Subject: Elliptical cross trainer for home use

Hello,

We sell fitness equipment to private homes and want to add an elliptical cross trainer. Our buyers live in flats. They want to train legs and arms together, without impact and without annoying the neighbours. We expect to sell 30,000 a year. It is a middle-priced product, so cost matters, but it must not feel flimsy.

Riders weigh up to 100 kg and will at times put all their weight on one pedal. The stride should be at least 280 mm long, and the pedals must run smoothly through both ends of it. The rider sets the effort at the display without getting off, from about 25 W to 125 W at 60 pedal turns a minute. The display also shows speed, distance and pulse. The pulse is read from the hands, so the rider needs something steady to hold as well as the moving handles.

In use, with everything that moves, the machine must stay within 1,400 mm long, 700 mm wide and 1,700 mm high. Two people should be able to carry it up a staircase, so please keep it under 45 kg.

Children will be in the room. Wherever the moving cranks, arms and pedals pass the fixed housing, we want the usual 25 mm of finger clearance.

We already buy a plug-in adaptor, 9 V DC and 1 A, with a 5.5 x 2.1 mm plug. The machine must run from it.

It will stand indoors and get sweat on it. We ship it partly assembled, and the owner finishes it with ordinary hand tools.

Please send us a design that we can take to manufacturers.

Kind regards,
Product management, home fitness

---

**What one rider does to the machine**

A 100 kg rider weighs 980 N. I design for 1,080 N on one pedal, a tenth more. That weight stands about 166 mm off the centre line and changes sides at every stride, so the frame sees a reversing sideways moment as well as a downward load. The other hard demands are a smooth stride, a brake that works from a 9 W supply, and finger clearance in a machine under 700 mm wide.

**Crank behind, swing arm in front**

Each pedal sits on an arm between a crank at the rear and a swinging arm at the front. The alternative carries one end of the pedal arm on a roller. At this stride it needs more than 300 mm of rail, rollers that rumble on it, and a separate link to the handles. In my layout the swing arm carries the pedal arm and also continues upward as the handle, so the hand moves against the foot.

The crank radius is 158 mm, which gives a stride of 316 mm. The pedal arm is 782 mm between pivots and the swing arm 711 mm. The swing arm moves through about 26 degrees, and nothing has to stop it.

**Getting past the ends of the stride**

The cranks need stored energy to pass dead centre. At 100 W and 60 turns a minute, half a turn is worth 50 J. A flywheel on the crankshaft itself would need 2.5 kg m² for that. With its mass at a 200 mm radius it would weigh 63 kg, which the mass limit rules out.

So a ribbed belt runs from a 256 mm pulley to a 32 mm one and turns the wheel nearly 8 times as fast. A 6 kg cast iron wheel with about 0.047 kg m² then holds 0.5 x 0.047 x 49² = 56 J. A belt is also quieter than a chain.

The wheel's axis is 238 mm from the crank, less than the two radii together (115 + 128 mm). The rim therefore lies to the right of centre and the pulley to the left.

**A brake that needs no holding current**

A friction pad wears and squeals. An electromagnet draws on the 9 W supply for the whole ride. I use six ferrite magnets on a hinged steel carrier, which drag on an aluminium band round the rim without touching it.

A spring pushes the carrier to a stop that leaves a 2 mm gap. A worm gear motor pulls it away by cable and holds it there without current. The spring reaches about 38 N at full opening. On the drum's 8 mm radius that is about 300 N mm, against the motor's 800. The magnets' own pull on the iron rim must be measured.

**Cranks and pedal arms**

With the whole load over the rear pedal bolt, the crank pin carries 1,080 x 518 / 782 = 715 N. The 16 mm crank bar then sees about 155 MPa in bending and 140 MPa in torsion, or 290 MPa combined. Mild steel yields at 235, so the cranks are forged in 42CrMo4. An 8 mm pin through hub and shaft carries the torque: 113 N m across 20 mm is 5.7 kN at each shear face.

The pedal arm is a 40 x 25 x 2 mm box tube. At the same bolt it carries 189 N m, or about 138 MPa across its holes. Oiled sintered bushes carry every pivot of the pedal arms and swing arms.

**The post that carries the crank**

With the foot in mid-pedal, the arm puts 522 N on the crank pin, 156 mm off centre, and 81 N m reverses at the post's foot with every stride. With the load over the rear pedal bolt it is 715 x 0.156 = 112 N m. A post welded only to the top of the base would bend that wall each time. Mine passes through both walls of the 100 x 20 x 4 mm base and is welded above and below. The moment becomes a pair of forces in the planes of the walls, at worst 112 / 0.016 = 7.0 kN. For the foot in mid-pedal I estimate a stress range of about 113 MPa at the weld, still to be tested. Such fillet welds are usually rated at 80 MPa or less for 2 million turns, so a stronger post or weld must be worked out first.

**Joints for the owner**

The rear foot, the front leg with its foot, the mast, the head and the handles are separate units, joined by M8 screws. The tube joints plug together over spigots before they are screwed. The fixed bars at the head carry the pulse contacts.

**Processes at 30,000 a year**

- **Tubes:** sawn, bent on CNC benders and notched to close the weld gaps, then robot welded and powder coated in S235. Bearing seats and sleeve bores are finished after welding.
- **Forks and straps:** 60,000 of each a year pay for progressive dies. These need one thickness and holes clear of the bends.
- **Flywheel:** sand cast, then turned where it runs or seats.
- **Plastic mouldings:** injected, with ribs in place of lumps, and draft. The housing and console are ABS, the pedals and the feet's end caps PP, and the large pulley glass-filled nylon.
- **Bought:** bearings, belt, gear motor, magnets, reed switch, display, tube inserts and fasteners.

**Order of assembly**

1. Press the left crank bearing into the shell. Press the shaft in with an anvil behind that bearing's inner ring, so that no force passes through the balls. Press the right bearing by both rings, then fit the circlip.
2. Fit reed switch, motor, spring and magnet carrier. Hang the belt on the flywheel, mount it, tension the belt and set the brake stop.
3. Pin on the cranks, lead the housing halves over them and snap in the crank discs.
4. Bolt on feet, mast and head. Add swing axle, swing arms, knuckles, pedal arms, handles and console.

**Check against the brief**

- **Rider of 100 kg:** not yet shown; the post's foot must first be made stronger, then tested. The pedal arm (138 of 235 MPa) and the cranks (290 of 750 MPa, if quenched and tempered) have margin against yielding; fatigue, above all at the arm's bolt holes, must still be calculated. I estimate that the bare mouth of the front leg's socket would become doubtful from about 1,140 N, only 1.16 times the rider's weight where 1.5 is usual. A steel collar, 10 mm long and 4.9 mm thick, is therefore welded round it. Against being forced open it is worth 10 x 4.9² / 2.3² = 45 mm of the tube's own wall. Spread over all 72 mm that the spigot reaches in, that adds 63%, and 1.5 x 980 = 1,470 N asks for 29%. Before release, a load test must prove it.
- **Stride of 280 mm:** met, 316 mm.
- **Smooth running and quiet:** to be tested. The crank hubs have 0.04 mm of play on the shaft and may knock; if so, they need a tighter fit.
- **25 to 125 W:** to be tested; I estimate 15 to 150 W. The carrier is hinged, so at the lightest setting the two magnets nearest the hinge are still only 5 and 9 mm from the band, while the farthest is at 20 mm. That may raise the lowest effort. If tests show it above 25 W, the carrier must swing further.
- **Size:** met, with the handles at their farthest: about 1,240 mm long, 620 mm wide and 1,510 mm high.
- **Mass under 45 kg:** met, 39 kg.
- **Finger clearance of 25 mm:** met at pedals and arms, not yet shown at the cranks. The pedals pass the housing at 36 mm and their arms at 73 mm. The cranks pass the discs round their hubs at about 28 mm, and the tips of their pins pass the housing at 91.5 - 63 = 28.5 mm. That leaves 3.5 mm for the cranks' play and bending under a rider, which I estimate at 2 mm, and for all tolerances. Their sum must be established; if it is over 3.5 mm, the cranks move outward. With cranks and arms 10 mm further in, the moment at the post's foot would be 10 / 156 = 6% smaller, but the pins would pass at only 18.5 mm.
- **Adaptor:** met in steady running, 4 W / 9 V = 0.44 A of the 1 A. The motor's starting current is not included; its maker must state it, and the board must limit it if the total passes 1 A.
- **Speed, distance and pulse:** to be tested.
- **Sweat:** to be tested. The frame is powder coated, but the axles and most screws are only blackened, which barely resists rust. Where sweat reaches them, they need plating.
- **Finishing with hand tools:** to be tested with untrained people.
- **Cost:** not costed; manufacturers' quotes are needed before release.

Three details need watching on first samples: the brake band, which springs open at its seam; the edge distance of the handle screws; and the flywheel's axle nuts. These take 15 N m at most, because their spacers bear on the edges of a slot.

design.py (build123d, millimetres) builds the pieces and their assembly, and ends with product, the parts list, where each made piece names the folder of its shop programs. Part 1 of 3:

FILE: design.py
"""Rear-drive elliptical cross trainer with a motor-set magnetic brake. +x is forward; the user's right is -y."""
from collections import namedtuple
from functools import cache
from math import acos, asin, atan2, cos, degrees, hypot, radians, sin, tan

from build123d import *


RIGHT, LEFT = SIDES = -1, 1
X, Y, Z = Vector(1, 0, 0), Vector(0, 1, 0), Vector(0, 0, 1)
PLAY = 0.5  # beside each flange of a pivot, and in the end caps
TIGHT = 0.08  # ribbed tube inserts and spring pins are sold 0.5 to 1 oversize and drawn as fitted

# Frame
TUBE, BAR, TUBE_WALL, PLATE = 50, 30, 2.3, 3  # wall and plate thickness
WHEELBASE, STABILISER, STABILISER_WALL = 1020, 470, 2  # wall
REAR_CAP, FRONT_CAP, CAP_DEPTH, CAP_WALL, FACETS, FACET_L = 66, 58, 38, 2.5, 10, 18
CAP_SCREW = 28  # from the tube's end
SADDLE, SADDLE_ARC, SADDLE_TILT, SADDLE_BOLTS = 180, 130, 30, 146
BASE_W, BASE_H, BASE_WALL, BASE_Z, BASE_FROM, BASE_TO = 100, 20, 4, 50, 12, 478  # mostly under the housing
NOTCH_W, NOTCH_FROM, NOTCH_R = 46.8, 358, 9  # the riser lies in a notch in the base
RISE, RISER_FROM, RISER_BEND = 48, 382, 100
MAST_X, KNEE_Z, MAST_BEND, MAST_FOOT, MAST_TOP = 985, 567, 150, 337, 1025
LEG, GUSSET = 237, (82, 91)
MOUTH_COLLAR = (TUBE + 0.2, 60, 10)  # bore, diameter and length; it keeps the leg's spigot from forcing the socket open
SEAM, SPIGOT_IN = 3, 20
POST_L, POST_W, POST_WALL = 50, 25, 4
POST_BELOW, POST_PLAY = 6, 0.5  # the post passes through the base, with a 4 mm fillet weld all round above and below
TAB_AT, TAB_W, TAB_HOLE = 572, 28, 22

# Head
CROSS_BAR_Z, HEAD_TOP, CONSOLE_TILT = 1067, 1144, 27
FIXED_Y, FIXED_Z, FIXED_SPLAY, FIXED_TWIST = 82, 1030, 10, 28
FIXED_RUN, FIXED_BARE = (105, 19, 500, 130), 45  # a run is: straight, bend angle, bend radius, straight
FOAM, PLUG_D, PLUG_NECK, PLUG_RIM, PLUG_H, PLUG_IN, PLUG_POCKETS = 38, 55, 43, 20, 33, 18, 14
FOAM_BORE, BARB, BARB_W, BARB_AT, BARB_HOLE = 28, 0.8, 4, 8, 11  # the foam is stretched on; the plugs' barbs catch in holes under it
PAD_L, PAD_W, PAD_T, PAD_BELOW, PAD_TURN, PAD_LEADS = 102, 34, 3, 68, 12, 20
CONTACT_L, CONTACT_W, CONTACT_T, CONTACT_TURN = 80, 11, 0.4, 8

# Linkage
CRANK_AT, AXLE_AT = Vector(168, 0, 272), Vector(MAST_X, 0, 918)
THROW, CRANK_POSE, TRACK, LINK = 158, 46, 156, 782
SWING_STRAIGHT, SWING_BEND, SWING_R, SWING_PLANE = 60, 32, 1080, 31
STUB, STUB_SCREWS = 114, (55, 96)
HANDLE_RUN, HANDLE_TWIST = (48, 29, 700, 62), 7
AXLE_D, PIN_D, SLEEVE, FLANGE_T = 19.9, 16, 25, 2
CROSS_TUBE, TOP_SLEEVE, LOW_SLEEVE, TOP_BORE, LOW_BORE = 126, 118, 54, 25, 21  # bores
LARGE_BUSH, SMALL_BUSH, BUSH_PLAY, BUSH_TIGHT = (AXLE_D, TOP_BORE, BAR), (PIN_D, LOW_BORE, SLEEVE), 0.15, 0.05  # shaft, seat, flange
ARM_W, ARM_H, ARM_WALL, ARM_FROM = 40, 25, 2, 19  # wall
FORK_W, FORK_RISE, STRAP_BOLT, STRAP_L = 36, 35, 40, 54
PEDAL_L, PEDAL_W, PEDAL_H, PEDAL_R, PEDAL_FLOOR, PEDAL_RIDGE = 384, 134, 34, 42, 4, 17
PEDAL_AT, PEDAL_OFFSET, PEDAL_BOLTS, PEDAL_RIBS, RIB_PITCH, RIB_DEPTH = 404, 10, 280, 16, 20, 20
SPACER_SEAT = 11  # the pedal's countersunk bolts seat on the arm's spacers
CRANK_D, CRANK_OUT, CRANK_BEND, CRANK_SPLAY, EYE_D, EYE_BORE, EYE_IN = 16, 102, 26, 6, 24, 12.1, 107
HUB_D, HUB_IN, HUB_OUT, HUB_BORE, CROSS_PIN = 32, 36, 58, 21, 46

# Drive and brake
SHAFT_D, SHAFT_END, COLLAR_D, COLLAR_BORE, SHELL_L, SHELL_BORE = 20, 56, 23.9, 24, 48, 36
BIG_BEARING, SMALL_BEARING, SEAT_TIGHT = (20, 42, 12), (10, 26, 8), 0.01  # 6004 and 6000, in M7 seats
DRIVE_FLANGE_D, DRIVE_FLANGE_T, DRIVE_FLANGE_Y, PULLEY_BOLTS = 86, 4, 29, PolarLocations(33, 4).locations
PULLEY_D, PULLEY_W, PULLEY_WEB, PULLEY_RIBS, PULLEY_HOLE = 256, 18, 3.5, 12, 6.4
TRIGGER_D, TRIGGER_T, TRIGGER_R, TRIGGER_Y, TRIGGER_POSE = 15, 6, 85, 19.5, 249
BELT_Y, BELT_W, BELT_T, SHEAVE_D = 24, 14, 2.5, 32
GROOVES, GROOVE_PITCH, GROOVE_DEPTH, GROOVE_ROOT, GROOVE_ANGLE = 6, 2.34, 2, 0.5, 40  # ISO 9982 section PJ
WHEEL_AT, WHEEL_D, RIM_D, RIM_W, WEB_T = Vector(400, 0, 217), 224, 172, 34, 8
BAND_D, BAND_SEAM, BAND_SCREWS = 230, 1, (5, 120, 240, 355)  # the eddy currents run in an aluminium band on the rim; seam and screws in degrees
WHEEL_HUB, WHEEL_HUB_D, WHEEL_NOSE_D, WHEEL_BORE = 40, 44, 36, 18
CHEEK_Y, CHEEK_NOSE, TONGUE, WHEEL_AXLE_D, WHEEL_AXLE_END, WHEEL_THREAD = 43, 30, 28, 12, 58.5, 12
BRAKE_GAP, MAGNET_T, MAGNET_W, MAGNETS, MAGNET_PITCH = 2, 10, 30, 6, 10  # north and south poles face the rim in turn
CARRIER_W, CARRIER_FROM, CARRIER_ARC, CARRIER_TAIL, CARRIER_NECK, CARRIER_EYE, CURL = 36, 190, 62, 20, 5, 8.4, 280
SEAT_L, SEAT_BEND, SEAT_R = 20, 30, 4  # the tail ends in a seat that is bent square to its own path, so that spring and cable work in line
ANCHOR_AT, STOP_AT, STOP_SLOT, BRAKE_SWING = 10, 16, 8, 9  # the stop is slid to set the gap once the belt is taut
MOTOR_Z, MOTOR_PITCH, DRUM_R, DRUM_BEHIND, ROPE = 192, 84, 8, 24, 1
SPRING_D, SPRING_WIRE, SPRING_COILS, SPRING_FREE, SPRING_L = 18, 1.4, 9, 64, 51

# Housing: corners of the side view as (x, z, radius)
HOOD = ((74, 50), (300, 50), (480, 200), (480, 331), (378, 422, 25), (140, 432, 250), (0, 336, 160), (0, 128, 230))
PANEL = ((80, 50, 15), (520, 50, 90), (640, 209, 18), (462, 360, 100), (310, 407, 500), (150, 422, 170), (22, 325, 150), (22, 135, 260))
HOOD_Y, PANEL_Y, HOUSING_WALL, HOOD_DRAFT, PANEL_DRAFT = 49, 63, 3, 7, 3
RECESS_X, RECESS_W, RECESS_Z, LOW_WELL_Z = 217, 68, 324, 91
TOP_WELL, WELL_BOSS = (362, 357), 12
CRANK_HOLE, DISC_D, JACK_AT, JACK_TILT = 60, 73, Vector(7, 0, 164), 194

# Console
CONSOLE_L, CONSOLE_W, CONSOLE_R, CONSOLE_WALL = 240, 128, 16, 2.5
FACE_L, FACE_W, FACE_X, FACE_Z, FRAME_Z, BACK_Z = 174, 110, -12, 14, 6, 12
MOUNT_L, MOUNT_W, MOUNT_X, MOUNT_Z, MOUNT_T, MOUNT_HOLE, MOUNT_SCREWS = 70, 88, -77, 18, 3, 38, (48, 64)
WINDOW_L, WINDOW_W, WINDOW_X, WINDOW_LAP, WINDOW_T = 48, 84, 18, 5, 0.8
KEYS = ((-29, -28, 14), (-29, 0, 20), (-29, 28, 14), (-55, -28, 14), (-55, 28, 14))  # x, y, width
BOARD_L, BOARD_W, BOARD_T, BOARD_X, BOARD_TOP = 74, 94, 1.6, -58, 2
BOARD_SCREWS = [(x, y) for x in (-84, -42) for y in (-42, 42)]
SWITCH_H, SWITCH_TRAVEL, KEY_GAP = 5, 0.25, 0.5
DISPLAY_Z, DISPLAY_SCREWS = 3.5, [(WINDOW_X + x, y) for x in (-32, 32) for y in (-40, 40)]
PLUGS = {"power": (-86, 16), "motor": (-86, 0), "reed": (-86, -16), "pulse": (-76, -14), "display": (-42, 0)}
SHELL_Z, SHELL_SCREWS = -5, [(x, y) for x in (-104, 104) for y in (-49, 49)]


def polar(length, angle):
    """A vector in the side view; the angle rises from forward."""
    return Vector(cos(radians(angle)), 0, sin(radians(angle))) * length


def on(at, way):
    return Plane(Vector(at), z_dir=Vector(way)).location


def across(at, side, y):
    """On the crosswise axis through at, y out from it and facing outward."""
    return Plane(Vector(at) + Y * side * y, X, Y * side).location


def heading(at, way, toward, twist=0):
    """The place of a tube that starts along way and bends toward toward."""
    return Plane(Vector(at), way, way.cross(toward)).location * Rot(twist, 0, 0)


def way_of(place, way=Z):
    return (place * Pos(way)).position - place.position


def run_end(run):
    first, angle, radius, last = run
    return Pos(first, radius) * Rot(0, 0, angle) * Pos(last, -radius)


def radial(x, turn, r):
    """On a tube that lies along X, facing outward."""
    return Rot(turn, 0, 0) * on((x, r, 0), Y)


# Places that follow from the sizes
UP_SLOPE, DOWN_LEG = polar(1, RISE), polar(1, RISE - 90)
REAR_AT, FRONT_AT, KNEE = Vector(0, 0, REAR_CAP / 2), Vector(WHEELBASE, 0, FRONT_CAP / 2), Vector(MAST_X, 0, KNEE_Z)
BASE_TOP, RISER_Z = BASE_Z + BASE_H / 2, BASE_Z - BASE_H / 2 + BASE_WALL + TUBE / 2
RISER_SLOPE, RISER_CUT = (KNEE_Z - RISER_Z) / UP_SLOPE.Z, RISER_BEND * tan(radians(RISE / 2))
RISER_RUN = (MAST_X - RISER_SLOPE * UP_SLOPE.X - RISER_CUT - RISER_FROM, RISE, RISER_BEND, RISER_SLOPE - RISER_CUT - MAST_FOOT - SEAM)
MAST_CUT = MAST_BEND * tan(radians(45 - RISE / 2))
MAST_RUN = (MAST_FOOT - MAST_CUT, 90 - RISE, MAST_BEND, MAST_TOP - KNEE_Z - MAST_CUT)
SOCKET = (FRONT_AT - KNEE).dot(DOWN_LEG) - LEG - SEAM
TUBE_EAR, BAR_EAR = 8, 5  # a notched tube ends so far short of the axis that it meets
SWING_RUN = (SWING_STRAIGHT, SWING_BEND, SWING_R, SWING_STRAIGHT)
SWING = run_end(SWING_RUN).position.length
AXLE_END = CROSS_TUBE / 2 + TOP_SLEEVE + 2 * FLANGE_T + 2 * PLAY
FORK_GAP, PIN_L = LOW_SLEEVE + 2 * (FLANGE_T + PLAY), ARM_W + 2 * (FLANGE_T + PLAY) + 3
EYE_OUT, ARM_TO = TRACK + ARM_W / 2 + FLANGE_T + PLAY - PIN_L, LINK + FORK_W / 2
AXLE_SPACER, FORK_SPACER = (10.4, 14, CHEEK_Y - WHEEL_HUB), (10.4, PIN_D, FORK_GAP)
ARM_SPACER, STABILISER_SPACER, SPACER_HOLE = (9, 12, ARM_H - ARM_WALL), (9, 12, TUBE - 0.8), 12.2  # they keep bolts from crushing the tubes
POST_FOOT = BASE_TOP - BASE_H - POST_BELOW
POST_H = CRANK_AT.Z - POST_FOOT
POST_WINDOW = (POST_L + POST_PLAY, POST_W + POST_PLAY, POST_WALL + 1 + POST_PLAY / 2)
POST_WINDOW_X = CRANK_AT.X + POST_PLAY / 2  # the window's rear edge locates the post
CARRIER_R, RIM_Y = BAND_D / 2 + BRAKE_GAP + MAGNET_T, RIM_W / 2 - WHEEL_HUB
SIDE_VIEW = Plane.XZ.location
RISER_PLACE = heading((RISER_FROM, 0, RISER_Z), X, Z)
MAST_PLACE = heading(KNEE - UP_SLOPE * MAST_FOOT, UP_SLOPE, Z)
SOCKET_PLACE = heading(FRONT_AT - DOWN_LEG * (LEG + SEAM), -DOWN_LEG, Z)
NECK_PLACE = heading((MAST_X, 0, MAST_TOP), -Z, X)
SADDLE_PLACE, FOOT_PLACE = heading(REAR_AT, Y, polar(1, SADDLE_TILT)), heading(FRONT_AT, Y, X)
TAB_PLACE = heading(KNEE - UP_SLOPE * TAB_AT, UP_SLOPE, Z) * Pos(0, TUBE / 2 + TAB_HOLE)
MOUNT_PLACE = Pos(MAST_X, 0, HEAD_TOP) * Rot(0, -CONSOLE_TILT, 0)
CONSOLE_PLACE = MOUNT_PLACE * Pos(-MOUNT_X, 0, MOUNT_T + MOUNT_Z)
CARRIER_TURN = Rot(0, 0, CARRIER_FROM)
CARRIER_PLACE = Pos(WHEEL_AT + Y * RIM_Y) * SIDE_VIEW * CARRIER_TURN
BRAKE_PIVOT = Rot(0, 0, CARRIER_ARC) * Pos(CARRIER_R + PLATE + CARRIER_EYE / 2, CARRIER_NECK)
BRAKE_STOP = Pos(CARRIER_R - 5, -STOP_AT)
SEAT = Pos(CARRIER_R + PLATE + SEAT_R, -CARRIER_TAIL) * Rot(0, 0, SEAT_BEND) * Pos(-SEAT_R, -ANCHOR_AT)
ANCHOR_PLACE = CARRIER_PLACE * SEAT * on((0, 0, 0), X)
MOTOR_PLACE = Pos(CRANK_AT.X + POST_L / 2, 0, MOTOR_Z)
MOTOR_SCREWS = [MOTOR_PLACE * on((3, 0, s * MOTOR_PITCH / 2), X) for s in SIDES]
GUIDE_PLACE = ANCHOR_PLACE * Pos(0, 0, SPRING_L)
DRUM_AT = (CARRIER_PLACE * SEAT * Pos(SPRING_L + DRUM_BEHIND, DRUM_R)).position
TRIGGER_AT = CRANK_AT + polar(TRIGGER_R, TRIGGER_POSE)
REED_PLACE = Pos(CRANK_AT.X - POST_L / 2, 0, TRIGGER_AT.Z)
REED_SCREW = REED_PLACE * on((-3, 0, -14), -X)
JACK_PLACE = on(JACK_AT, polar(1, JACK_TILT))


def wells(side):
    """The housing's screw wells as (x, z, y of the seat, y of the floor): on the post, on the tab, and half to half. The left half's last two end in bosses."""
    boss, tab = WELL_BOSS * (side == LEFT), TAB_PLACE.position
    return [(CRANK_AT.X - 5 * side, LOW_WELL_Z, POST_W / 2, POST_W / 2), (tab.X, tab.Z, PLATE / 2, PLATE / 2 + boss), (*TOP_WELL, 0, boss)]


def cap_place(at, side):
    """The cap's screw points down and forward, one facet below level."""
    return Plane(at + Y * side * STABILISER / 2, polar(1, -360 / FACETS), Y * side).location


def cap_hole(across_cap, d=4.5):
    return Bore(on((across_cap / 2, 0, -CAP_SCREW), X), d, 6)


def linkage(side):
    """The places of that side's crank, pedal arm and swing arm."""
    throw, reach, track = polar(-side, CRANK_POSE), hypot(LINK, FORK_RISE), Y * side * TRACK
    pin = CRANK_AT + throw * THROW
    span = AXLE_AT - pin
    angle = degrees(atan2(span.Z, span.X) - acos((reach**2 + span.length**2 - SWING**2) / (2 * reach * span.length)))
    lean = degrees(asin((pin + polar(reach, angle) - AXLE_AT).X / SWING))
    return (Plane(CRANK_AT, throw, Y * side).location, Pos(pin + track) * Rot(0, degrees(atan2(FORK_RISE, LINK)) - angle, 0),
            Pos(AXLE_AT + track) * Rot(0, -lean, 0))


def swing_tube(side):
    """The swing arm bows forward and inward between its pivots."""
    bow = Vector(sin(radians(SWING_PLANE)), -side * cos(radians(SWING_PLANE)), 0)
    return heading((0, 0, 0), -Z, -bow) * Rot(0, 0, -SWING_BEND / 2)


def stub_tube(side, twist=0):
    return heading((0, 0, 0), way_of(swing_tube(side), -X), X, -side * twist)


def fixed_tube(side, twist=FIXED_TWIST):
    return heading((MAST_X, side * FIXED_Y, FIXED_Z), way_of(Rot(-side * FIXED_SPLAY, 0, 0)), X, -side * twist)


def pad_place(side):
    return run_end(FIXED_RUN) * Pos(-PAD_BELOW, 0) * Rot(90 - side * PAD_TURN, 0, 0)


# Tubes. A hole starts at its place and runs against the way that this faces.
Bore = namedtuple("Bore", "place d depth kind", defaults=[""])
Tube = namedtuple("Tube", "d wall run holes start", defaults=[(), 0])
JOINT_SCREWS, MAST_SCREWS = [(22, 0), (56, 0)], [(22, 0), (90, 0), (56, 90), (56, -90)]  # from the tube's mouth, and round it
STUB_HOLES = [(STUB - x, 0) for x in STUB_SCREWS]
CROSSING = (CROSS_BAR_Z - FIXED_Z) / cos(radians(FIXED_SPLAY))
CROSS_BAR = FIXED_Y + CROSSING * sin(radians(FIXED_SPLAY))


def through(place, d, length):
    return Bore(place * Pos(0, 0, length / 2), d, length)


def screw_holes(screws, d, mouth=Pos()):
    return [Bore(mouth * radial(x, turn, d / 2), 9, 6) for x, turn in screws]


def spigot(d, wall, screws):
    return Tube(d, wall, (max(screws)[0] + 16,), [Bore(radial(x, turn, d / 2), 8, (wall or d) + 1, "tap") for x, turn in screws], -SEAM - SPIGOT_IN)


def sleeve(d, wall, length, bore):
    return Tube(d, wall, (length / 2,), [Bore(on(X * length / 2, X), bore, length, "ream")], -length / 2)


def cap_pilots(place, at):
    hole = cap_hole(TUBE, 3.3)
    return [hole._replace(place=place.inverse() * cap_place(at, s) * hole.place) for s in SIDES]


def barb_hole(run):
    return through(run_end(run) * Pos(-BARB_HOLE, 0), 8, BAR)


def pad_holes(side, d):
    return [Bore(pad_place(side) * Pos(x, 0, d / 2), 10, 8) for x in (0, -PAD_LEADS)]


STUB_MOUTH = heading(X * STUB, -X, Y)
TUBES = {
    "rear stabiliser": Tube(TUBE, STABILISER_WALL, (STABILISER / 2,),
                            [through(radial(s * SADDLE_BOLTS / 2, 0, 0), SPACER_HOLE, TUBE) for s in SIDES] + cap_pilots(SADDLE_PLACE, REAR_AT),
                            -STABILISER / 2),
    "front stabiliser": Tube(TUBE, STABILISER_WALL, (STABILISER / 2,), cap_pilots(FOOT_PLACE, FRONT_AT), -STABILISER / 2),
    "riser": Tube(TUBE, TUBE_WALL, RISER_RUN),
    "leg": Tube(TUBE, TUBE_WALL, (LEG,), [through(Pos(), TUBE, 60)], TUBE_EAR),
    "leg socket": Tube(TUBE, TUBE_WALL, (SOCKET - TUBE_EAR,), [through(on(X * SOCKET, Y), TUBE, 60), *screw_holes(JOINT_SCREWS, TUBE)]),
    "mast": Tube(TUBE, TUBE_WALL, MAST_RUN, [through(MAST_PLACE.inverse() * on(AXLE_AT, Y), BAR, TUBE), *screw_holes(MAST_SCREWS, TUBE),
                                             *screw_holes(JOINT_SCREWS, TUBE, MAST_PLACE.inverse() * NECK_PLACE)]),
    "mast spigot": spigot(45, 8, MAST_SCREWS),
    "short spigot": spigot(45, 8, JOINT_SCREWS),
    "handle spigot": spigot(25, 0, STUB_HOLES),
    "cross tube": sleeve(BAR, 5.5, CROSS_TUBE, 20),
    "top sleeve": sleeve(BAR, 3, TOP_SLEEVE, TOP_BORE),
    "low sleeve": sleeve(SLEEVE, 2.5, LOW_SLEEVE, LOW_BORE),
    "knuckle sleeve": sleeve(SLEEVE, 2.5, ARM_W, LOW_BORE),
    "cross bar": Tube(BAR, TUBE_WALL, (CROSS_BAR - BAR_EAR,), [*(through(Pos(s * CROSS_BAR, 0) * Rot(0, s * FIXED_SPLAY, 0), BAR, 44) for s in SIDES),
                                                               Bore(Pos(0, 0, BAR / 2), 12, 6)], BAR_EAR - CROSS_BAR),
    "handle": Tube(BAR, TUBE_WALL, HANDLE_RUN, [barb_hole(HANDLE_RUN)]),
    "handle grip": Tube(FOAM, (FOAM - FOAM_BORE) / 2, HANDLE_RUN),
}
for s in SIDES:
    pivots = [swing_tube(s).inverse() * on(Z * z, Y) for z in (0, -SWING)]
    TUBES["swing arm", s] = Tube(BAR, TUBE_WALL, (*SWING_RUN[:3], SWING_STRAIGHT - BAR_EAR), [through(p, d, 44) for p, d in zip(pivots, (BAR, SLEEVE))], BAR_EAR)
    TUBES["handle socket", s] = Tube(BAR, TUBE_WALL, (STUB,),
                                     [through(stub_tube(s).inverse() * on((0, 0, 0), Y), BAR, 44), *screw_holes(STUB_HOLES, BAR, STUB_MOUTH)], BAR_EAR)
    behind = pad_place(s) * Rot(180, 0, 0)
    TUBES["fixed bar", s] = Tube(BAR, TUBE_WALL, FIXED_RUN, [*pad_holes(s, BAR), Bore(behind * Pos(0, 0, BAR / 2), 4.5, 5),
                                                             Bore(radial(CROSSING, s * (FIXED_TWIST - 90), BAR / 2), 10, 6), barb_hole(FIXED_RUN)])
    TUBES["fixed grip", s] = Tube(FOAM, (FOAM - FOAM_BORE) / 2, FIXED_RUN, [*pad_holes(s, FOAM), Bore(behind * Pos(0, 0, FOAM / 2), 10, 8)], FIXED_BARE)

BASE_HOLES = [through(on(REAR_AT - Z * BASE_Z, Y), TUBE + 2 * PLATE, BASE_W + 4)]
POST_PLACE = Pos(CRANK_AT.X, 0, POST_FOOT)
POST_HOLES = [through(on(Z * POST_H, Y), TUBE, POST_W + 4),
              *(Bore(POST_PLACE.inverse() * p * Pos(0, 0, -3), 4, POST_WALL, "tap") for p in (*MOTOR_SCREWS, REED_SCREW)),
              *(Bore(POST_PLACE.inverse() * across((x, 0, z), s, y), 4, POST_WALL, "tap") for s in SIDES for x, z, y, floor in wells(s)[:1])]
HEAD_L = HEAD_TOP - MAST_TOP - SEAM
HEAD_HOLES = [through(on(Z * (CROSS_BAR_Z - HEAD_TOP), Y), BAR, TUBE)]
ARM_BOLTS = (STRAP_BOLT, PEDAL_AT - PEDAL_BOLTS / 2, PEDAL_AT + PEDAL_BOLTS / 2)
ARM_HOLES = [hole for x in ARM_BOLTS for hole in (through(Pos(x, 0), 9, ARM_H), Bore(Pos(x, 0, ARM_H / 2), SPACER_HOLE, 5))]

def drilled(blank, holes):
    with BuildPart() as part:
        add(blank)
        for hole in holes:
            with Locations(hole.place):
                if hole.kind == "sink":
                    CounterSinkHole(hole.d / 2, hole.d, hole.depth, 90)
                else:
                    Cylinder(hole.d / 2, hole.depth, align=(Align.CENTER, Align.CENTER, Align.MAX), mode=Mode.SUBTRACT)
    return part.part

def tube(d, wall, run, holes=(), start=0):
    """Round tube, or rod if it has no wall, along X; a bend goes toward Y."""
    with BuildPart() as part:
        with BuildLine() as path:
            first = Line((start, 0), (run[0], 0))
            if len(run) > 1:
                bend = JernArc(first @ 1, first % 1, run[2], run[1])
                Line(bend @ 1, run_end(run).position)
        with BuildSketch(Plane.YZ.offset(start)):
            Circle(d / 2)
            if wall:
                Circle(d / 2 - wall, mode=Mode.SUBTRACT)
        sweep(path=path.line)
    return drilled(part.part, holes)


def box_tube(plane, w, h, wall, length):
    with BuildPart() as part:
        with BuildSketch(plane):
            RectangleRounded(w, h, wall + 1)
            RectangleRounded(w - 2 * wall, h - 2 * wall, 1, mode=Mode.SUBTRACT)
        extrude(amount=length)
    return part.part


def outline(corners, inset=0):
    """A polygon through corners (x, y) or (x, y, radius)."""
    with BuildSketch() as sketch:
        Polygon(*[c[:2] for c in corners], align=None)
        for x, y, r in (c for c in corners if len(c) > 2 and c[2]):
            fillet(sketch.vertices().sort_by_distance((x, y, 0))[0], r)
        if inset:
            offset(amount=-inset, kind=Kind.INTERSECTION)
    return sketch.sketch


def turned(profile):
    """A profile of corners (r, z), revolved about Z."""
    with BuildPart() as part:
        with BuildSketch(Plane.XZ):
            add(outline(profile))
        revolve(axis=Axis.Z)
    return part.part


def ring(bore, d, length):
    return turned([(bore / 2, 0), (d / 2, 0), (d / 2, length), (bore / 2, length)])


def post(d, root, tip):
    """A round boss or core pin, d across at its tip, with 1 degree of draft."""
    return turned([(0, tip), (d / 2, tip), (d / 2 + abs(root - tip) * tan(radians(1)), root), (0, root)])


def both_ends(half):
    return half + [(r, -z) for r, z in reversed(half)]


def make_tube(*name):
    return tube(*TUBES[name if len(name) > 1 else name[0]])


# Frame
def make_base():
    with BuildPart() as part:
        add(box_tube(Plane.YZ.offset(BASE_FROM), BASE_W, BASE_H, BASE_WALL, BASE_TO + BASE_H))
        split(bisect_by=Plane(X * BASE_TO, z_dir=Z - X))
        with BuildSketch(Plane(X * NOTCH_FROM)):
            RectangleRounded(BASE_TO, NOTCH_W, NOTCH_R, align=(Align.MIN, Align.CENTER))
        extrude(amount=BASE_H, mode=Mode.SUBTRACT)
        with BuildSketch(Plane(X * POST_WINDOW_X)):
            RectangleRounded(*POST_WINDOW)
        extrude(amount=BASE_H, both=True, mode=Mode.SUBTRACT)
    return drilled(part.part, BASE_HOLES)


SADDLE_HOLES = [Bore(radial(s * SADDLE_BOLTS / 2, 0, TUBE / 2 + PLATE), 9, 6) for s in SIDES]


def make_saddle():
    with BuildPart() as part:
        with BuildSketch(Plane.XY.rotated((-SADDLE_ARC / 2, 0, 0))):
            with Locations((0, (TUBE + PLATE) / 2)):
                Rectangle(SADDLE, PLATE)
        revolve(axis=Axis.X, revolution_arc=SADDLE_ARC)
    return drilled(part.part, SADDLE_HOLES)


POST_CUT = POST_H - TUBE_EAR


def make_post():
    return drilled(box_tube(Plane.XY, POST_L, POST_W, POST_WALL, POST_CUT), POST_HOLES)


def make_bearing_shell():
    seat, end = (BIG_BEARING[1] - SEAT_TIGHT) / 2, SHELL_L / 2
    floor = end - BIG_BEARING[2]
    return turned(both_ends([(SHELL_BORE / 2, floor), (seat, floor), (seat, end - 0.5), (seat + 0.5, end), (TUBE / 2, end)]))


def make_head_tube():
    with BuildPart() as part:
        with Locations((0, 0, -HEAD_L)):
            add(ring(TUBE - 2 * TUBE_WALL, TUBE, HEAD_L + TUBE))
        split(bisect_by=Plane.XY.rotated((0, -CONSOLE_TILT, 0)), keep=Keep.BOTTOM)
    return drilled(part.part, HEAD_HOLES)


def make_pedal_arm():
    return drilled(box_tube(Plane.YZ.offset(ARM_FROM), ARM_W, ARM_H, ARM_WALL, ARM_TO - ARM_FROM), ARM_HOLES)


def make_arm_spacer():
    bore, d, length = ARM_SPACER
    return turned([(bore / 2, 0), (d / 2, 0), (d / 2, length), (SPACER_SEAT / 2, length), (bore / 2, length - (SPACER_SEAT - bore) / 2)])


# Stampings: thickness, corners, holes as (x, y, d), and slots as (x, y, width, travel)
def rounded(length, width, r):
    return [(x * length / 2, y * width / 2, r) for x, y in ((-1, -1), (1, -1), (1, 1), (-1, 1))]


CHEEK_FOOT, SLOT = BASE_TOP - WHEEL_AT.Z, 5.25
PIVOT_HOLE, STOP_HOLE = (CARRIER_TURN * BRAKE_PIVOT).position, (CARRIER_TURN * BRAKE_STOP).position
CHEEK_JAWS = [(34, CHEEK_FOOT), (18, -TONGUE / 2, 2), (CHEEK_NOSE, -TONGUE / 2, 3), (CHEEK_NOSE, -SLOT, 2), (-12, -SLOT, 4), (-12, SLOT, 4),
              (CHEEK_NOSE, SLOT, 2), (CHEEK_NOSE, TONGUE / 2, 3)]
RIGHT_CHEEK = (PLATE, [*CHEEK_JAWS, (-138, TONGUE / 2, 10), (-138, -20, 20), (-70, CHEEK_FOOT)], [(PIVOT_HOLE.X, PIVOT_HOLE.Y, 6.2)],
               [(STOP_HOLE.X, STOP_HOLE.Y, 6.4, STOP_SLOT)])
LEFT_CHEEK = (PLATE, [*CHEEK_JAWS, (-24, TONGUE / 2, 10), (-24, CHEEK_FOOT)], [])
GUSSET_PLATE = (PLATE, [(12, 0), (GUSSET[1] - 4, 0), (GUSSET[1] - 4, 4), (4, GUSSET[0] - 4), (0, GUSSET[0] - 4), (0, 12)], [])
TAB = (PLATE, [(-TAB_W / 2, -TAB_HOLE), (TAB_W / 2, -TAB_HOLE), (10, 10, 6), (-10, 10, 6)], [(0, 0, 6)])
MOUNT_HOLES = [c[:2] for c in rounded(*MOUNT_SCREWS, 0)]
MOUNT = (MOUNT_T, rounded(MOUNT_L - 6, MOUNT_W - 4, 10), [(0, 0, MOUNT_HOLE - 8), *((x, y, 4.5) for x, y in MOUNT_HOLES)])

# U-shaped stampings: thickness, width, gap, inner radius, leg, radius of the leg's corners, and holes as (height, d); height 0 is in the web
FORK = (PLATE, FORK_W, FORK_GAP, 3, ARM_H / 2 + FORK_RISE + 16, 12, (ARM_H / 2 + FORK_RISE, 10.3))
STRAP = (4, ARM_W, ARM_H + 0.8, 10, SLEEVE / 2 + STRAP_L, 8, (SLEEVE / 2 + STRAP_BOLT, 8.5))
TENSIONER = (PLATE, 16, TONGUE + 1, 3, 9, 2, (0, 6.6))


def plate(thickness, corners, holes, slots=()):
    with BuildPart() as part:
        with BuildSketch():
            add(outline(corners))
            for x, y, d in holes:
                with Locations((x, y)):
                    Circle(d / 2, mode=Mode.SUBTRACT)
            for x, y, width, travel in slots:
                with Locations((x, y)):
                    SlotCenterToCenter(travel, width, mode=Mode.SUBTRACT)
        extrude(amount=thickness)
    return part.part


def channel(thickness, width, gap, radius, leg, corner, hole):
    """The web's inner face lies on z = 0, and the legs rise on both sides of X."""
    with BuildPart() as part:
        with BuildSketch(Plane.YZ):
            for t, mode in ((thickness, Mode.ADD), (0, Mode.SUBTRACT)):
                add(outline([(-gap / 2 - t, leg), (-gap / 2 - t, -t, radius + t), (gap / 2 + t, -t, radius + t), (gap / 2 + t, leg)]), mode=mode)
        extrude(amount=width / 2, both=True)
        fillet(part.edges().filter_by(Axis.Y).group_by(Axis.Z)[-1], corner)
        with Locations(on(Z * hole[0], Y if hole[0] else Z)):
            Hole(hole[1] / 2)
    return part.part


def make_drive_flange():
    return drilled(ring(COLLAR_BORE + 0.1, DRIVE_FLANGE_D, DRIVE_FLANGE_T), [through(p, PULLEY_HOLE, 2 * DRIVE_FLANGE_T) for p in PULLEY_BOLTS])


ANCHOR_HOLE = Bore(SEAT * on((0, 0, 0), X), 6, PLATE, "tap")


def make_magnet_carrier():
    with BuildPart() as part:
        with BuildLine() as path:
            tail = Line((CARRIER_R + PLATE / 2, -CARRIER_TAIL), (CARRIER_R + PLATE / 2, 0))
            bow = JernArc(tail @ 1, tail % 1, CARRIER_R + PLATE / 2, CARRIER_ARC)
            neck = Line(bow @ 1, bow @ 1 + bow % 1 * CARRIER_NECK)
            JernArc(neck @ 1, neck % 1, (CARRIER_EYE + PLATE) / 2, -CURL)
            bend = JernArc(tail @ 0, -Y, SEAT_R + PLATE / 2, SEAT_BEND)
            seat = Line(bend @ 1, bend @ 1 + bend % 1 * SEAT_L)
        with BuildSketch(Plane(seat @ 1, Z.cross(seat % 1), seat % 1)):
            Rectangle(PLATE, CARRIER_W)
        sweep(path=path.line)
    return drilled(part.part, [ANCHOR_HOLE])


# Drive
SHAFT_TIP, CLIP_AT, CLIP_GROOVE = SHAFT_D / 2 - 0.02, -SHELL_L / 2 - 0.1, (19, 1.3)  # groove for a DIN 471 circlip
SHAFT_PIN_HOLES = [Bore(on((SHAFT_D / 2, 0, s * CROSS_PIN), X), 8, SHAFT_D, "ream") for s in SIDES]
CRANK_PIN_HOLE = Bore(on((-HUB_D / 2, 0, CROSS_PIN), -X), 8, HUB_D, "ream")


def make_crankshaft():
    r, groove, land = (SHAFT_D + SEAT_TIGHT) / 2, CLIP_GROOVE[0] / 2, CLIP_AT - CLIP_GROOVE[1]
    end = [(SHAFT_TIP, SHAFT_END - 1), (SHAFT_TIP - 1, SHAFT_END), (0, SHAFT_END)]
    seats = [(SHAFT_TIP, land), (groove, land), (groove, CLIP_AT), (r, CLIP_AT), (r, SHELL_L / 2)]
    collar = [(COLLAR_D / 2, SHELL_L / 2), (COLLAR_D / 2, HUB_IN), (SHAFT_TIP, HUB_IN)]
    return drilled(turned(seats + collar + both_ends(end)), SHAFT_PIN_HOLES)


def crank_forging(stock=0):
    """The ends of hub and eye carry stock and draft until they are milled."""
    hub = turned([(0, 0), (HUB_D / 2, 0), (HUB_D / 2, HUB_OUT + 2, 4), (CRANK_D / 2 - 2, HUB_OUT + 12), (0, HUB_OUT + 12)])
    eye, cut = Pos(THROW, 0) * ring(0, EYE_D, 2 * EYE_OUT), CRANK_BEND * tan(radians(45 - CRANK_SPLAY / 2))
    with BuildPart() as part:
        for boss, low in ((eye, EYE_IN), (hub, HUB_IN)):
            add(boss)
            with BuildSketch(Plane.YZ):
                Polygon((0, low - 3.2 * stock), (20, low - 0.4 * stock), (20, EYE_OUT + 0.4 * stock), (0, EYE_OUT + 3.2 * stock), align=None)
                mirror(about=Plane.YZ)
            extrude(amount=2 * THROW, both=True, mode=Mode.INTERSECT)
        with Locations(heading((0, 0, 0), Z, X)):
            add(tube(CRANK_D, 0, (CRANK_OUT - cut, 90 - CRANK_SPLAY, CRANK_BEND, THROW - cut), start=HUB_OUT))
    return part.part


def make_crank():
    return drilled(crank_forging(), [Bore(on(Z * HUB_IN, -Z), SHAFT_D, HUB_BORE), Bore(Pos(THROW, 0, EYE_OUT), EYE_BORE, EYE_OUT - EYE_IN), CRANK_PIN_HOLE])


PIN_HEAD, PIN_PLAIN, PIN_THREAD = (22, 7), 18, 39


def make_crank_pin():
    with BuildPart() as part:
        add(turned([(0, -PIN_THREAD), (6, -PIN_THREAD), (6, 0), (PIN_D / 2, 0), (PIN_D / 2, PIN_L), (0, PIN_L)]))
        with BuildSketch(Plane.XY.offset(PIN_L)):
            RegularPolygon(PIN_HEAD[0] / 2, 6, major_radius=False)
        extrude(amount=PIN_HEAD[1])
    return part.part


AXLE_HOLES = [Bore(on(X * s * AXLE_END, X * s), 8, 20, "tap") for s in SIDES]


def make_swing_axle():
    return tube(AXLE_D, 0, (AXLE_END,), [*AXLE_HOLES, *(Bore(h.place, 6.8, h.depth + 5) for h in AXLE_HOLES)], -AXLE_END)


def make_bush(shaft, seat, flange):
    bore, r = (shaft + BUSH_PLAY) / 2, (seat + BUSH_TIGHT) / 2
    return turned([(bore, FLANGE_T), (flange / 2, FLANGE_T), (flange / 2, 0), (r, 0), (r, -15.4), (r - 0.25, -15.4), (r - 0.9, -16), (bore, -16)])


def make_pulley():
    r, low, high, web = PULLEY_D / 2, BELT_Y - PULLEY_W / 2, BELT_Y + PULLEY_W / 2, DRIVE_FLANGE_Y - PULLEY_WEB
    with BuildPart() as part:
        add(turned([(COLLAR_BORE / 2, web), (r - 4, web, 1), (r - 3.5, low), (r - 0.1, low), (r, BELT_Y), (r - 0.1, high), (r - 3.5, high),
                    (r - 4, DRIVE_FLANGE_Y, 1), (COLLAR_BORE / 2, DRIVE_FLANGE_Y)]))
        with BuildSketch(Plane.XY.offset(web)):
            with PolarLocations((r + 42) / 2, PULLEY_RIBS, 180 / PULLEY_RIBS):
                Rectangle(r - 46, 2.4)
        extrude(amount=-7, taper=1)
        with Locations((TRIGGER_R, 0)):
            add(post(TRIGGER_D + 5, web, web - 3))
            with Locations((0, 0, TRIGGER_Y)):
                add(ring(0, TRIGGER_D + 0.1, TRIGGER_T), mode=Mode.SUBTRACT)
        with Locations(*PULLEY_BOLTS):
            Hole(PULLEY_HOLE / 2)
    return part.part


GROOVE_AT = [BELT_Y + (k - (GROOVES - 1) / 2) * GROOVE_PITCH for k in range(GROOVES)]
SHEAVE = (BELT_Y - BELT_W / 2 - 1, BELT_Y + BELT_W / 2 + 1)
BAND_HOLES = [Bore(Rot(0, 0, turn) * on((BAND_D / 2, 0, RIM_Y), X), 4.5, 4, "sink") for turn in BAND_SCREWS]
RIM_HOLES = [Bore(Rot(0, 0, turn) * on((WHEEL_D / 2, 0, RIM_Y), X), 4, 9, "tap") for turn in BAND_SCREWS]


def flywheel_casting(stock=0):
    with BuildPart() as part:
        rim, back = RIM_Y + RIM_W / 2 + stock, -WHEEL_HUB - stock
        r, nose, draft = WHEEL_D / 2 + stock, WHEEL_NOSE_D / 2 + stock, stock / 4
        add(turned([(0, back), (r, back), (r + draft, RIM_Y), (r, rim), (nose + 2 * draft, rim), (nose, WHEEL_HUB + stock), (0, WHEEL_HUB + stock)]))
        for s in SIDES:
            web, face = RIM_Y + s * WEB_T / 2, RIM_Y + s * (RIM_W / 2 + 3)
            add(turned([(WHEEL_HUB_D / 2, face), (WHEEL_HUB_D / 2 + 2, web, 5), (RIM_D / 2 - 1, web, 5), (RIM_D / 2 + 1, face)]), mode=Mode.SUBTRACT)
    return part.part


def make_flywheel():
    r, seat, floor = SHEAVE_D / 2, (SMALL_BEARING[1] - SEAT_TIGHT) / 2, WHEEL_HUB - SMALL_BEARING[2]
    mouth = GROOVE_ROOT / 2 + GROOVE_DEPTH * tan(radians(GROOVE_ANGLE / 2))
    grooves = [p for z in GROOVE_AT for p in ((r, z - mouth), (r - GROOVE_DEPTH, z - GROOVE_ROOT / 2), (r - GROOVE_DEPTH, z + GROOVE_ROOT / 2), (r, z + mouth))]
    with BuildPart() as part:
        add(flywheel_casting())
        add(turned([(r + 5, SHEAVE[0]), (r, SHEAVE[0]), *grooves, (r, SHEAVE[1]), (r + 5, SHEAVE[1])]), mode=Mode.SUBTRACT)
        add(turned(both_ends([(WHEEL_BORE / 2, floor), (seat, floor), (seat, WHEEL_HUB - 0.5), (seat + 0.5, WHEEL_HUB), (0, WHEEL_HUB)])), mode=Mode.SUBTRACT)
    return drilled(part.part, [*RIM_HOLES, *(Bore(h.place, 3.3, h.depth + 6) for h in RIM_HOLES)])


def make_brake_band():
    with BuildPart() as part:
        with BuildSketch(Plane.XZ.rotated((0, 0, BAND_SEAM / 2))):
            with Locations(((BAND_D + WHEEL_D) / 4, RIM_Y)):
                Rectangle((BAND_D - WHEEL_D) / 2, RIM_W)
        revolve(axis=Axis.Z, revolution_arc=360 - BAND_SEAM)
    return drilled(part.part, BAND_HOLES)


def make_flywheel_axle():
    r, end, shoulder = SMALL_BEARING[0] / 2, WHEEL_AXLE_END, WHEEL_HUB - SMALL_BEARING[2]
    return turned(both_ends([(0, end), (r - 1, end), (r, end - 1), (r, shoulder), (WHEEL_AXLE_D / 2, shoulder)]))


# Mouldings
def slab(corners, height, edge, inset, draft):
    """A drafted block with a rounded top edge, or the room that lies inset within it."""
    with BuildPart() as part:
        with BuildSketch():
            add(outline(corners, inset))
        extrude(amount=height - inset, taper=draft)
        fillet(part.faces().sort_by(Axis.Z)[-1].edges(), edge - inset)
    return part.part


@cache
def housing_body(inset=0):
    with BuildPart() as part:
        add(slab(PANEL, PANEL_Y, 9, inset, PANEL_DRAFT))
        for rise in (-6, 20):
            with BuildSketch(Plane.XY.offset(HOOD_Y - inset + rise)):
                with Locations((RECESS_X, RECESS_Z + 60)):
                    RectangleRounded(RECESS_W + 1.4 * inset + 0.7 * rise, 120 + 1.4 * inset + 0.7 * rise, 3 + inset)
        loft(ruled=True, mode=Mode.SUBTRACT)
        add(slab(HOOD, HOOD_Y, 18, inset, HOOD_DRAFT))
    return part.part


def housing_lip(outer, inner, height):
    with BuildPart() as part:
        with BuildSketch():
            for inset, mode in ((outer, Mode.ADD), (inner, Mode.SUBTRACT)):
                add([outline(HOOD, inset), outline(PANEL, inset)], mode=mode)
        extrude(amount=height)
    return part.part


def housing_openings():
    """For the base, the riser and the DC inlet."""
    with BuildPart() as part:
        with BuildSketch():
            Rectangle(2 * (BASE_TO + 13), 2 * (BASE_TOP + 1.5))
        extrude(amount=BASE_W / 2 + 1, taper=1, both=True)
        with Locations(SIDE_VIEW.inverse() * RISER_PLACE):
            add(tube(TUBE + 3, 0, RISER_RUN))
        with Locations(SIDE_VIEW.inverse() * JACK_PLACE):
            Cylinder(4.1, 12)
    return part.part


def make_housing(side):
    """One half: a raised panel on a hood."""
    with BuildPart() as part:
        add(housing_body())
        add(housing_body(HOUSING_WALL), mode=Mode.SUBTRACT)
        with Locations(SIDE_VIEW.inverse() * JACK_PLACE * Pos(0, 0, -4)):
            add(ring(0, 16, 4))
        if side == RIGHT:  # a lip enters the left half
            add(housing_lip(1.7, HOUSING_WALL, -2.5))
        else:
            add(housing_lip(1.5, 6, 2.8), mode=Mode.SUBTRACT)
        with Locations((JACK_AT.X, JACK_AT.Z, -5)):
            Box(30, 20, 10, mode=Mode.SUBTRACT)
        for x, z, seat, floor in wells(side):
            with Locations((x, z)):
                add(post(14, PANEL_Y - 1, floor))
                add(post(8.6, floor + 1, seat))
                add(post(9.4, PANEL_Y + 1, floor + HOUSING_WALL), mode=Mode.SUBTRACT)
                add(post(3.1 if floor > seat else 5, seat - 1, floor + HOUSING_WALL + 0.5), mode=Mode.SUBTRACT)
        with Locations((CRANK_AT.X, CRANK_AT.Z)):
            Hole(CRANK_HOLE / 2)
        add(housing_openings(), mode=Mode.SUBTRACT)
    return part.part if side == RIGHT else part.part.mirror(Plane.XY)

def make_crank_disc():
    hole, r, wall, barb = HUB_D / 2 + 1.5, CRANK_HOLE / 2 - 0.15, HOUSING_WALL + 0.3, 0.7
    face = [(r - 1.6, 0.4), (hole, 1.3), (hole, 3.5), (DISC_D / 2, 2, 1), (DISC_D / 2, 0), (r, 0)]
    snap = [(r, -wall), (r + barb, -wall - 0.1), (r + barb, -wall - 0.8), (r - 0.3, -wall - 4), (r - 1.3, -wall - 4)]
    return turned(face + snap)

REAR_CAP_HOLE, FRONT_CAP_HOLE = cap_hole(TUBE + 2 * CAP_WALL), cap_hole(FRONT_CAP)


def cap_bore():
    """A band at the floor centres the tube; the rest has draft."""
    r = (TUBE + PLAY) / 2
    return [(r + 0.9, -CAP_DEPTH), (r + 0.35, 1.5 - CAP_DEPTH), (r, -3), (r, 0)]


def rear_cap_moulding():
    r = TUBE / 2 + CAP_WALL
    with BuildPart() as part:
        for inset, mode in ((0, Mode.ADD), (CAP_WALL, Mode.SUBTRACT)):
            with BuildSketch(Plane.XY.offset(-FACET_L)):
                RegularPolygon(REAR_CAP / 2 - inset, FACETS, major_radius=False)
            extrude(amount=FACET_L + CAP_WALL - inset, taper=1, mode=mode)
        chamfer(part.faces().sort_by(Axis.Z)[-1].edges(), 2)
        add(turned([*cap_bore(), (20, 0), (18, 2), (0, 2.5), (0, 5), (19, 4.5), (21.5, 2), (r + 0.3, 2), (r - 0.2, -CAP_DEPTH)]))
        add(turned([(0, -1), (21, -1), (18, 2), (0, 2.5)]), mode=Mode.SUBTRACT)
    return part.part


def make_rear_cap():
    return drilled(rear_cap_moulding(), [REAR_CAP_HOLE])


def front_cap_moulding():
    r = FRONT_CAP / 2
    return turned([*cap_bore(), (22, 0), (16, 4, 6), (2, 5), (2, 8), (18, 7, 8), (r - 0.5, 1, 5), (r, -CAP_DEPTH)])


def make_front_cap():
    return drilled(front_cap_moulding(), [FRONT_CAP_HOLE])


STEM_R = BAR / 2 - TUBE_WALL - 0.1


def make_grip_plug():
    r, neck, rim = STEM_R, PLUG_NECK / 2, PLUG_D / 2
    with BuildPart() as part:
        add(turned([(0, PLUG_H), (12, PLUG_H - 1, 30), (rim - 0.2, 25.5, 4), (rim, PLUG_RIM), (rim - 0.5, 16, 3), (neck + 0.5, 10, 5), (neck, 0),
                    (neck - 2, 0), (neck - 2.5, 25.5), (r + 1.2, 28.3), (r + 0.9, 0), (r, 0), (r - 0.2, 1 - PLUG_IN), (r - 0.7, -PLUG_IN),
                    (r - 1.7, -PLUG_IN), (r - 2.2, 29.2), (0, PLUG_H - CAP_WALL)]))
        with BuildSketch(Plane.XZ):
            Polygon((r - 1, -BARB_AT - 5), (r - 0.2, -BARB_AT - 5), (r + BARB, -BARB_AT - 1), (r + BARB, -BARB_AT), (r - 1, -BARB_AT), align=None)
            mirror(about=Plane.YZ)
        extrude(amount=BARB_W / 2, both=True)
        with BuildSketch(Plane.XY.offset(-PLUG_IN)):  # slits let the barbs spring
            with GridLocations(0, BARB_W + 4, 1, 2):
                Rectangle(BAR, 2)
        extrude(amount=PLUG_IN + 6, taper=1, mode=Mode.SUBTRACT)
        with BuildSketch(Plane.XY.offset(5)):  # pockets under the rim
            with PolarLocations(neck + 2.3, PLUG_POCKETS):
                Rectangle(3, 7.5)
        extrude(amount=17, taper=1, mode=Mode.SUBTRACT)
    return part.part


def make_axle_cap():
    r, head = BAR / 2, 13 / 2  # a sleeve, 1 tight, grips the knurled head of the M8 socket screw
    return turned([(0, 15), (r - 0.5, 15, 9), (r, -1.5), (r - 2, -1.5), (r - 2.5, 13, 7), (0, 13)]) + turned(
        [(head + 0.2, 0.2), (head + 2, 0.2), (head + 2.2, 13.5), (head - 0.6, 13.5), (head - 0.5, 2)])


TREAD_IN, TREAD_OUT = PEDAL_W / 2 - PEDAL_OFFSET - PEDAL_RIDGE, 5 - PEDAL_W / 2 - PEDAL_OFFSET


def pedal_ribs():
    with BuildSketch() as sketch:
        with Locations((0, (TREAD_IN + TREAD_OUT) / 2)), GridLocations(RIB_PITCH, 0, PEDAL_RIBS, 1):
            Rectangle(2.8, TREAD_IN - TREAD_OUT)
    return sketch.sketch


def pedal_ridge(inset):
    """The hollow edge round heel, inner side and toe; +y is the inner side."""
    with BuildPart() as part:
        for back, lean, mode in ((inset + 0.3, 5, Mode.ADD), (PEDAL_RIDGE - inset, -4, Mode.SUBTRACT)):
            for z, d in ((0, back), (PEDAL_H - inset, back + lean)):
                with BuildSketch(Plane((0, -PEDAL_OFFSET, z))):
                    RectangleRounded(PEDAL_L - 2 * d, PEDAL_W - 2 * d, PEDAL_R - d)
            loft(ruled=True, mode=mode)
        if inset:
            extrude(pedal_ribs(), PEDAL_H, taper=-1, mode=Mode.SUBTRACT)
        else:
            fillet(part.edges().group_by(Axis.Z)[-1], 3)
        heel, toe, out = 85 - PEDAL_L / 2, PEDAL_L / 2, -PEDAL_OFFSET - PEDAL_W / 2
        floor = PEDAL_FLOOR - 1.8 * inset
        with BuildSketch(Plane.XZ):
            Polygon((heel, floor), (0, floor), (0, floor + 45), (heel - 110, floor + 45), align=None)
        extrude(amount=PEDAL_W, mode=Mode.SUBTRACT)
        with BuildSketch(Plane.YZ):
            Polygon((out - 1, floor), (out + 20, floor), (out + 50, floor + 45), (out - 1, floor + 45), align=None)
        extrude(amount=toe + 1, mode=Mode.SUBTRACT)
    return part.part


def make_pedal(side):
    rail = ARM_W / 2 + 0.3
    with BuildPart() as part:
        extrude(pedal_ribs(), -RIB_DEPTH, taper=1)
        with BuildSketch(Plane.YZ):
            for s, tip in ((-1, TREAD_OUT), (1, TREAD_IN)):
                add(outline([(s * (rail + 1.5), 0), (tip, 0), (tip, -3), (s * (rail + 1.5), 1 - RIB_DEPTH)]))
        extrude(amount=PEDAL_L, both=True, mode=Mode.INTERSECT)
        with BuildSketch():
            with GridLocations(0, 2 * rail + 3, 1, 2):
                Rectangle(PEDAL_RIBS * RIB_PITCH, 3)
        extrude(amount=-RIB_DEPTH, taper=1)
        with BuildSketch(Plane((0, -PEDAL_OFFSET, 0))):
            RectangleRounded(PEDAL_L, PEDAL_W, PEDAL_R)
        extrude(amount=PEDAL_FLOOR, taper=1)
        with BuildSketch(Plane((0, (TREAD_IN + TREAD_OUT) / 2, PEDAL_FLOOR))):  # tread
            with GridLocations(RIB_PITCH, 0, PEDAL_RIBS - 4, 1):
                SlotOverall(TREAD_IN - TREAD_OUT - 14, 3, rotation=90)
        extrude(amount=0.8)
        add(pedal_ridge(0))
        add(pedal_ridge(2.8), mode=Mode.SUBTRACT)
        with BuildSketch():
            with Locations((-PEDAL_BOLTS / 2, 0)):
                Circle(SPACER_SEAT / 2)
            with Locations((PEDAL_BOLTS / 2, 0)):
                SlotCenterToCenter(2, SPACER_SEAT)
        extrude(amount=PEDAL_FLOOR, taper=-45, mode=Mode.SUBTRACT)
    return part.part if side == RIGHT else part.part.mirror(Plane.XZ)


PAD_R, PAD_EDGE = FOAM / 2 + PAD_T, 12.5


def make_pulse_pad():
    with BuildPart() as part:
        for z, less in ((PAD_EDGE, 0), (25, 0.4)):
            with BuildSketch(Plane.XY.offset(z)):
                Ellipse(PAD_L / 2 - less, PAD_W / 2 - less)
        loft(ruled=True)
        add(tube(2 * PAD_R, PAD_T, (PAD_L,), start=-PAD_L), mode=Mode.INTERSECT)
        with BuildSketch(Plane.XY.offset(PAD_R - 1)):  # a rib parts the contacts
            SlotOverall(CONTACT_L, 5)
        extrude(amount=1.5)
        add(post(8.4, PAD_R - 1, -12))  # the boss stands on the bar's far wall
        add(post(4.5, -13, 5), mode=Mode.SUBTRACT)
        add(post(3.1, 4, PAD_R - 2.5), mode=Mode.SUBTRACT)
        with Locations(*[(-PAD_LEADS, 4.5 * s) for s in SIDES]):
            add(post(2.4, 10, PAD_R + 1), mode=Mode.SUBTRACT)
    return part.part


def make_pulse_contact():
    with BuildPart() as part:
        with BuildSketch():
            Ellipse(CONTACT_L / 2, CONTACT_W)
            split(bisect_by=Plane.XZ, keep=Keep.BOTTOM)
        extrude(amount=2 * PAD_R)
        add(tube(2 * (PAD_R + CONTACT_T), CONTACT_T, (PAD_L,), start=-PAD_L), mode=Mode.INTERSECT)
    return part.part


# Console
def console_body(top, inset=0):
    with BuildPart() as part:
        add(slab(rounded(CONSOLE_L, CONSOLE_W, CONSOLE_R), *((FRAME_Z, 4) if top else (BACK_Z, 8)), inset, 4))
        with Locations((FACE_X if top else MOUNT_X, 0)):
            add(slab(*((rounded(FACE_L, FACE_W, 12), FACE_Z) if top else (rounded(MOUNT_L, MOUNT_W, 14), MOUNT_Z)), 3.5, inset, 4))
    return part.part


def console_lip(outer, inner, height):
    with BuildPart() as part:
        with BuildSketch():
            for inset, mode in ((outer, Mode.ADD), (inner, Mode.SUBTRACT)):
                RectangleRounded(CONSOLE_L - 2 * inset, CONSOLE_W - 2 * inset, CONSOLE_R - inset, mode=mode)
        extrude(amount=height)
    return part.part


CEILING = FACE_Z - CONSOLE_WALL
WINDOW = (WINDOW_T, rounded(WINDOW_L + 2 * WINDOW_LAP, WINDOW_W + 2 * WINDOW_LAP, 4), [])


def make_console_top():
    with BuildPart() as part:
        add(console_body(True))
        add(console_body(True, CONSOLE_WALL), mode=Mode.SUBTRACT)
        add(console_lip(1.4, CONSOLE_WALL, -1.5))
        for screws, tip, roof in ((BOARD_SCREWS, BOARD_TOP, CEILING), (DISPLAY_SCREWS, DISPLAY_Z, CEILING), (SHELL_SCREWS, SHELL_Z, FRAME_Z - CONSOLE_WALL)):
            with Locations(*screws):
                add(post(6, roof + 0.5, tip))
                add(post(2.1, tip - 1, roof + 0.5), mode=Mode.SUBTRACT)
        with BuildSketch(Plane((WINDOW_X, 0, FACE_Z))):
            add(outline(WINDOW[1], -0.2))
        extrude(amount=-WINDOW_T, mode=Mode.SUBTRACT)
        with BuildSketch(Plane.XY.offset(FACE_Z)):
            with Locations((WINDOW_X, 0)):
                RectangleRounded(WINDOW_L, WINDOW_W, 2)
            for x, y, width in KEYS:
                with Locations((x, y)):
                    SlotOverall(width + 0.6, 10.6, rotation=90)
        extrude(amount=-CONSOLE_WALL, mode=Mode.SUBTRACT)
    return part.part


def make_console_back():
    with BuildPart() as part:
        add(console_body(False))
        add(console_body(False, CONSOLE_WALL), mode=Mode.SUBTRACT)
        add(console_lip(1.2, 4, 1.8), mode=Mode.SUBTRACT)
        with Locations(*SHELL_SCREWS):
            add(post(10, BACK_Z - 1, -SHELL_Z))
            add(post(6.4, BACK_Z + 1, 2 - SHELL_Z), mode=Mode.SUBTRACT)
            Hole(1.7)
        with Locations((MOUNT_X, 0)):
            Hole(MOUNT_HOLE / 2)
            with Locations(*MOUNT_HOLES):
                add(post(9.5, MOUNT_Z - 1, MOUNT_Z - 7))
                Hole(2.5)
    return part.part


KEYPAD_X = (KEYS[0][0] + KEYS[-1][0]) / 2


def make_keypad():
    with BuildPart() as part:
        with BuildSketch(Plane((KEYPAD_X, 0, CEILING))):
            RectangleRounded(42, 76, 3)
        extrude(amount=-1)
        for x, y, width in KEYS:
            with BuildSketch(Plane((x, y, CEILING))):
                SlotOverall(width, 10, rotation=90)
            extrude(amount=CONSOLE_WALL + 1.5, taper=2)
            with Locations((x, y)):
                add(post(4, CEILING, BOARD_TOP + SWITCH_H + KEY_GAP))
        with Locations((KEYPAD_X, 0)), GridLocations(34, 30, 2, 2):  # feet that stand on the board
            add(post(4, CEILING, BOARD_TOP))
    return part.part


def make_board():
    return plate(BOARD_T, rounded(BOARD_L, BOARD_W, 0), [(x - BOARD_X, y, 3.2) for x, y in BOARD_SCREWS])


# Bought parts
def button_screw(d, length):
    r, high = {4: 3.8, 6: 5.25, 8: 7, 10: 8.75}[d], 0.55 * d
    return socketed([(0, -length), (d / 2, -length), (d / 2, 0), (r, 0), (r, 0.15 * high), (0.85 * r, 0.6 * high, 0.5 * d), (0.4 * r, high), (0, high)], 0.62 * d, high)
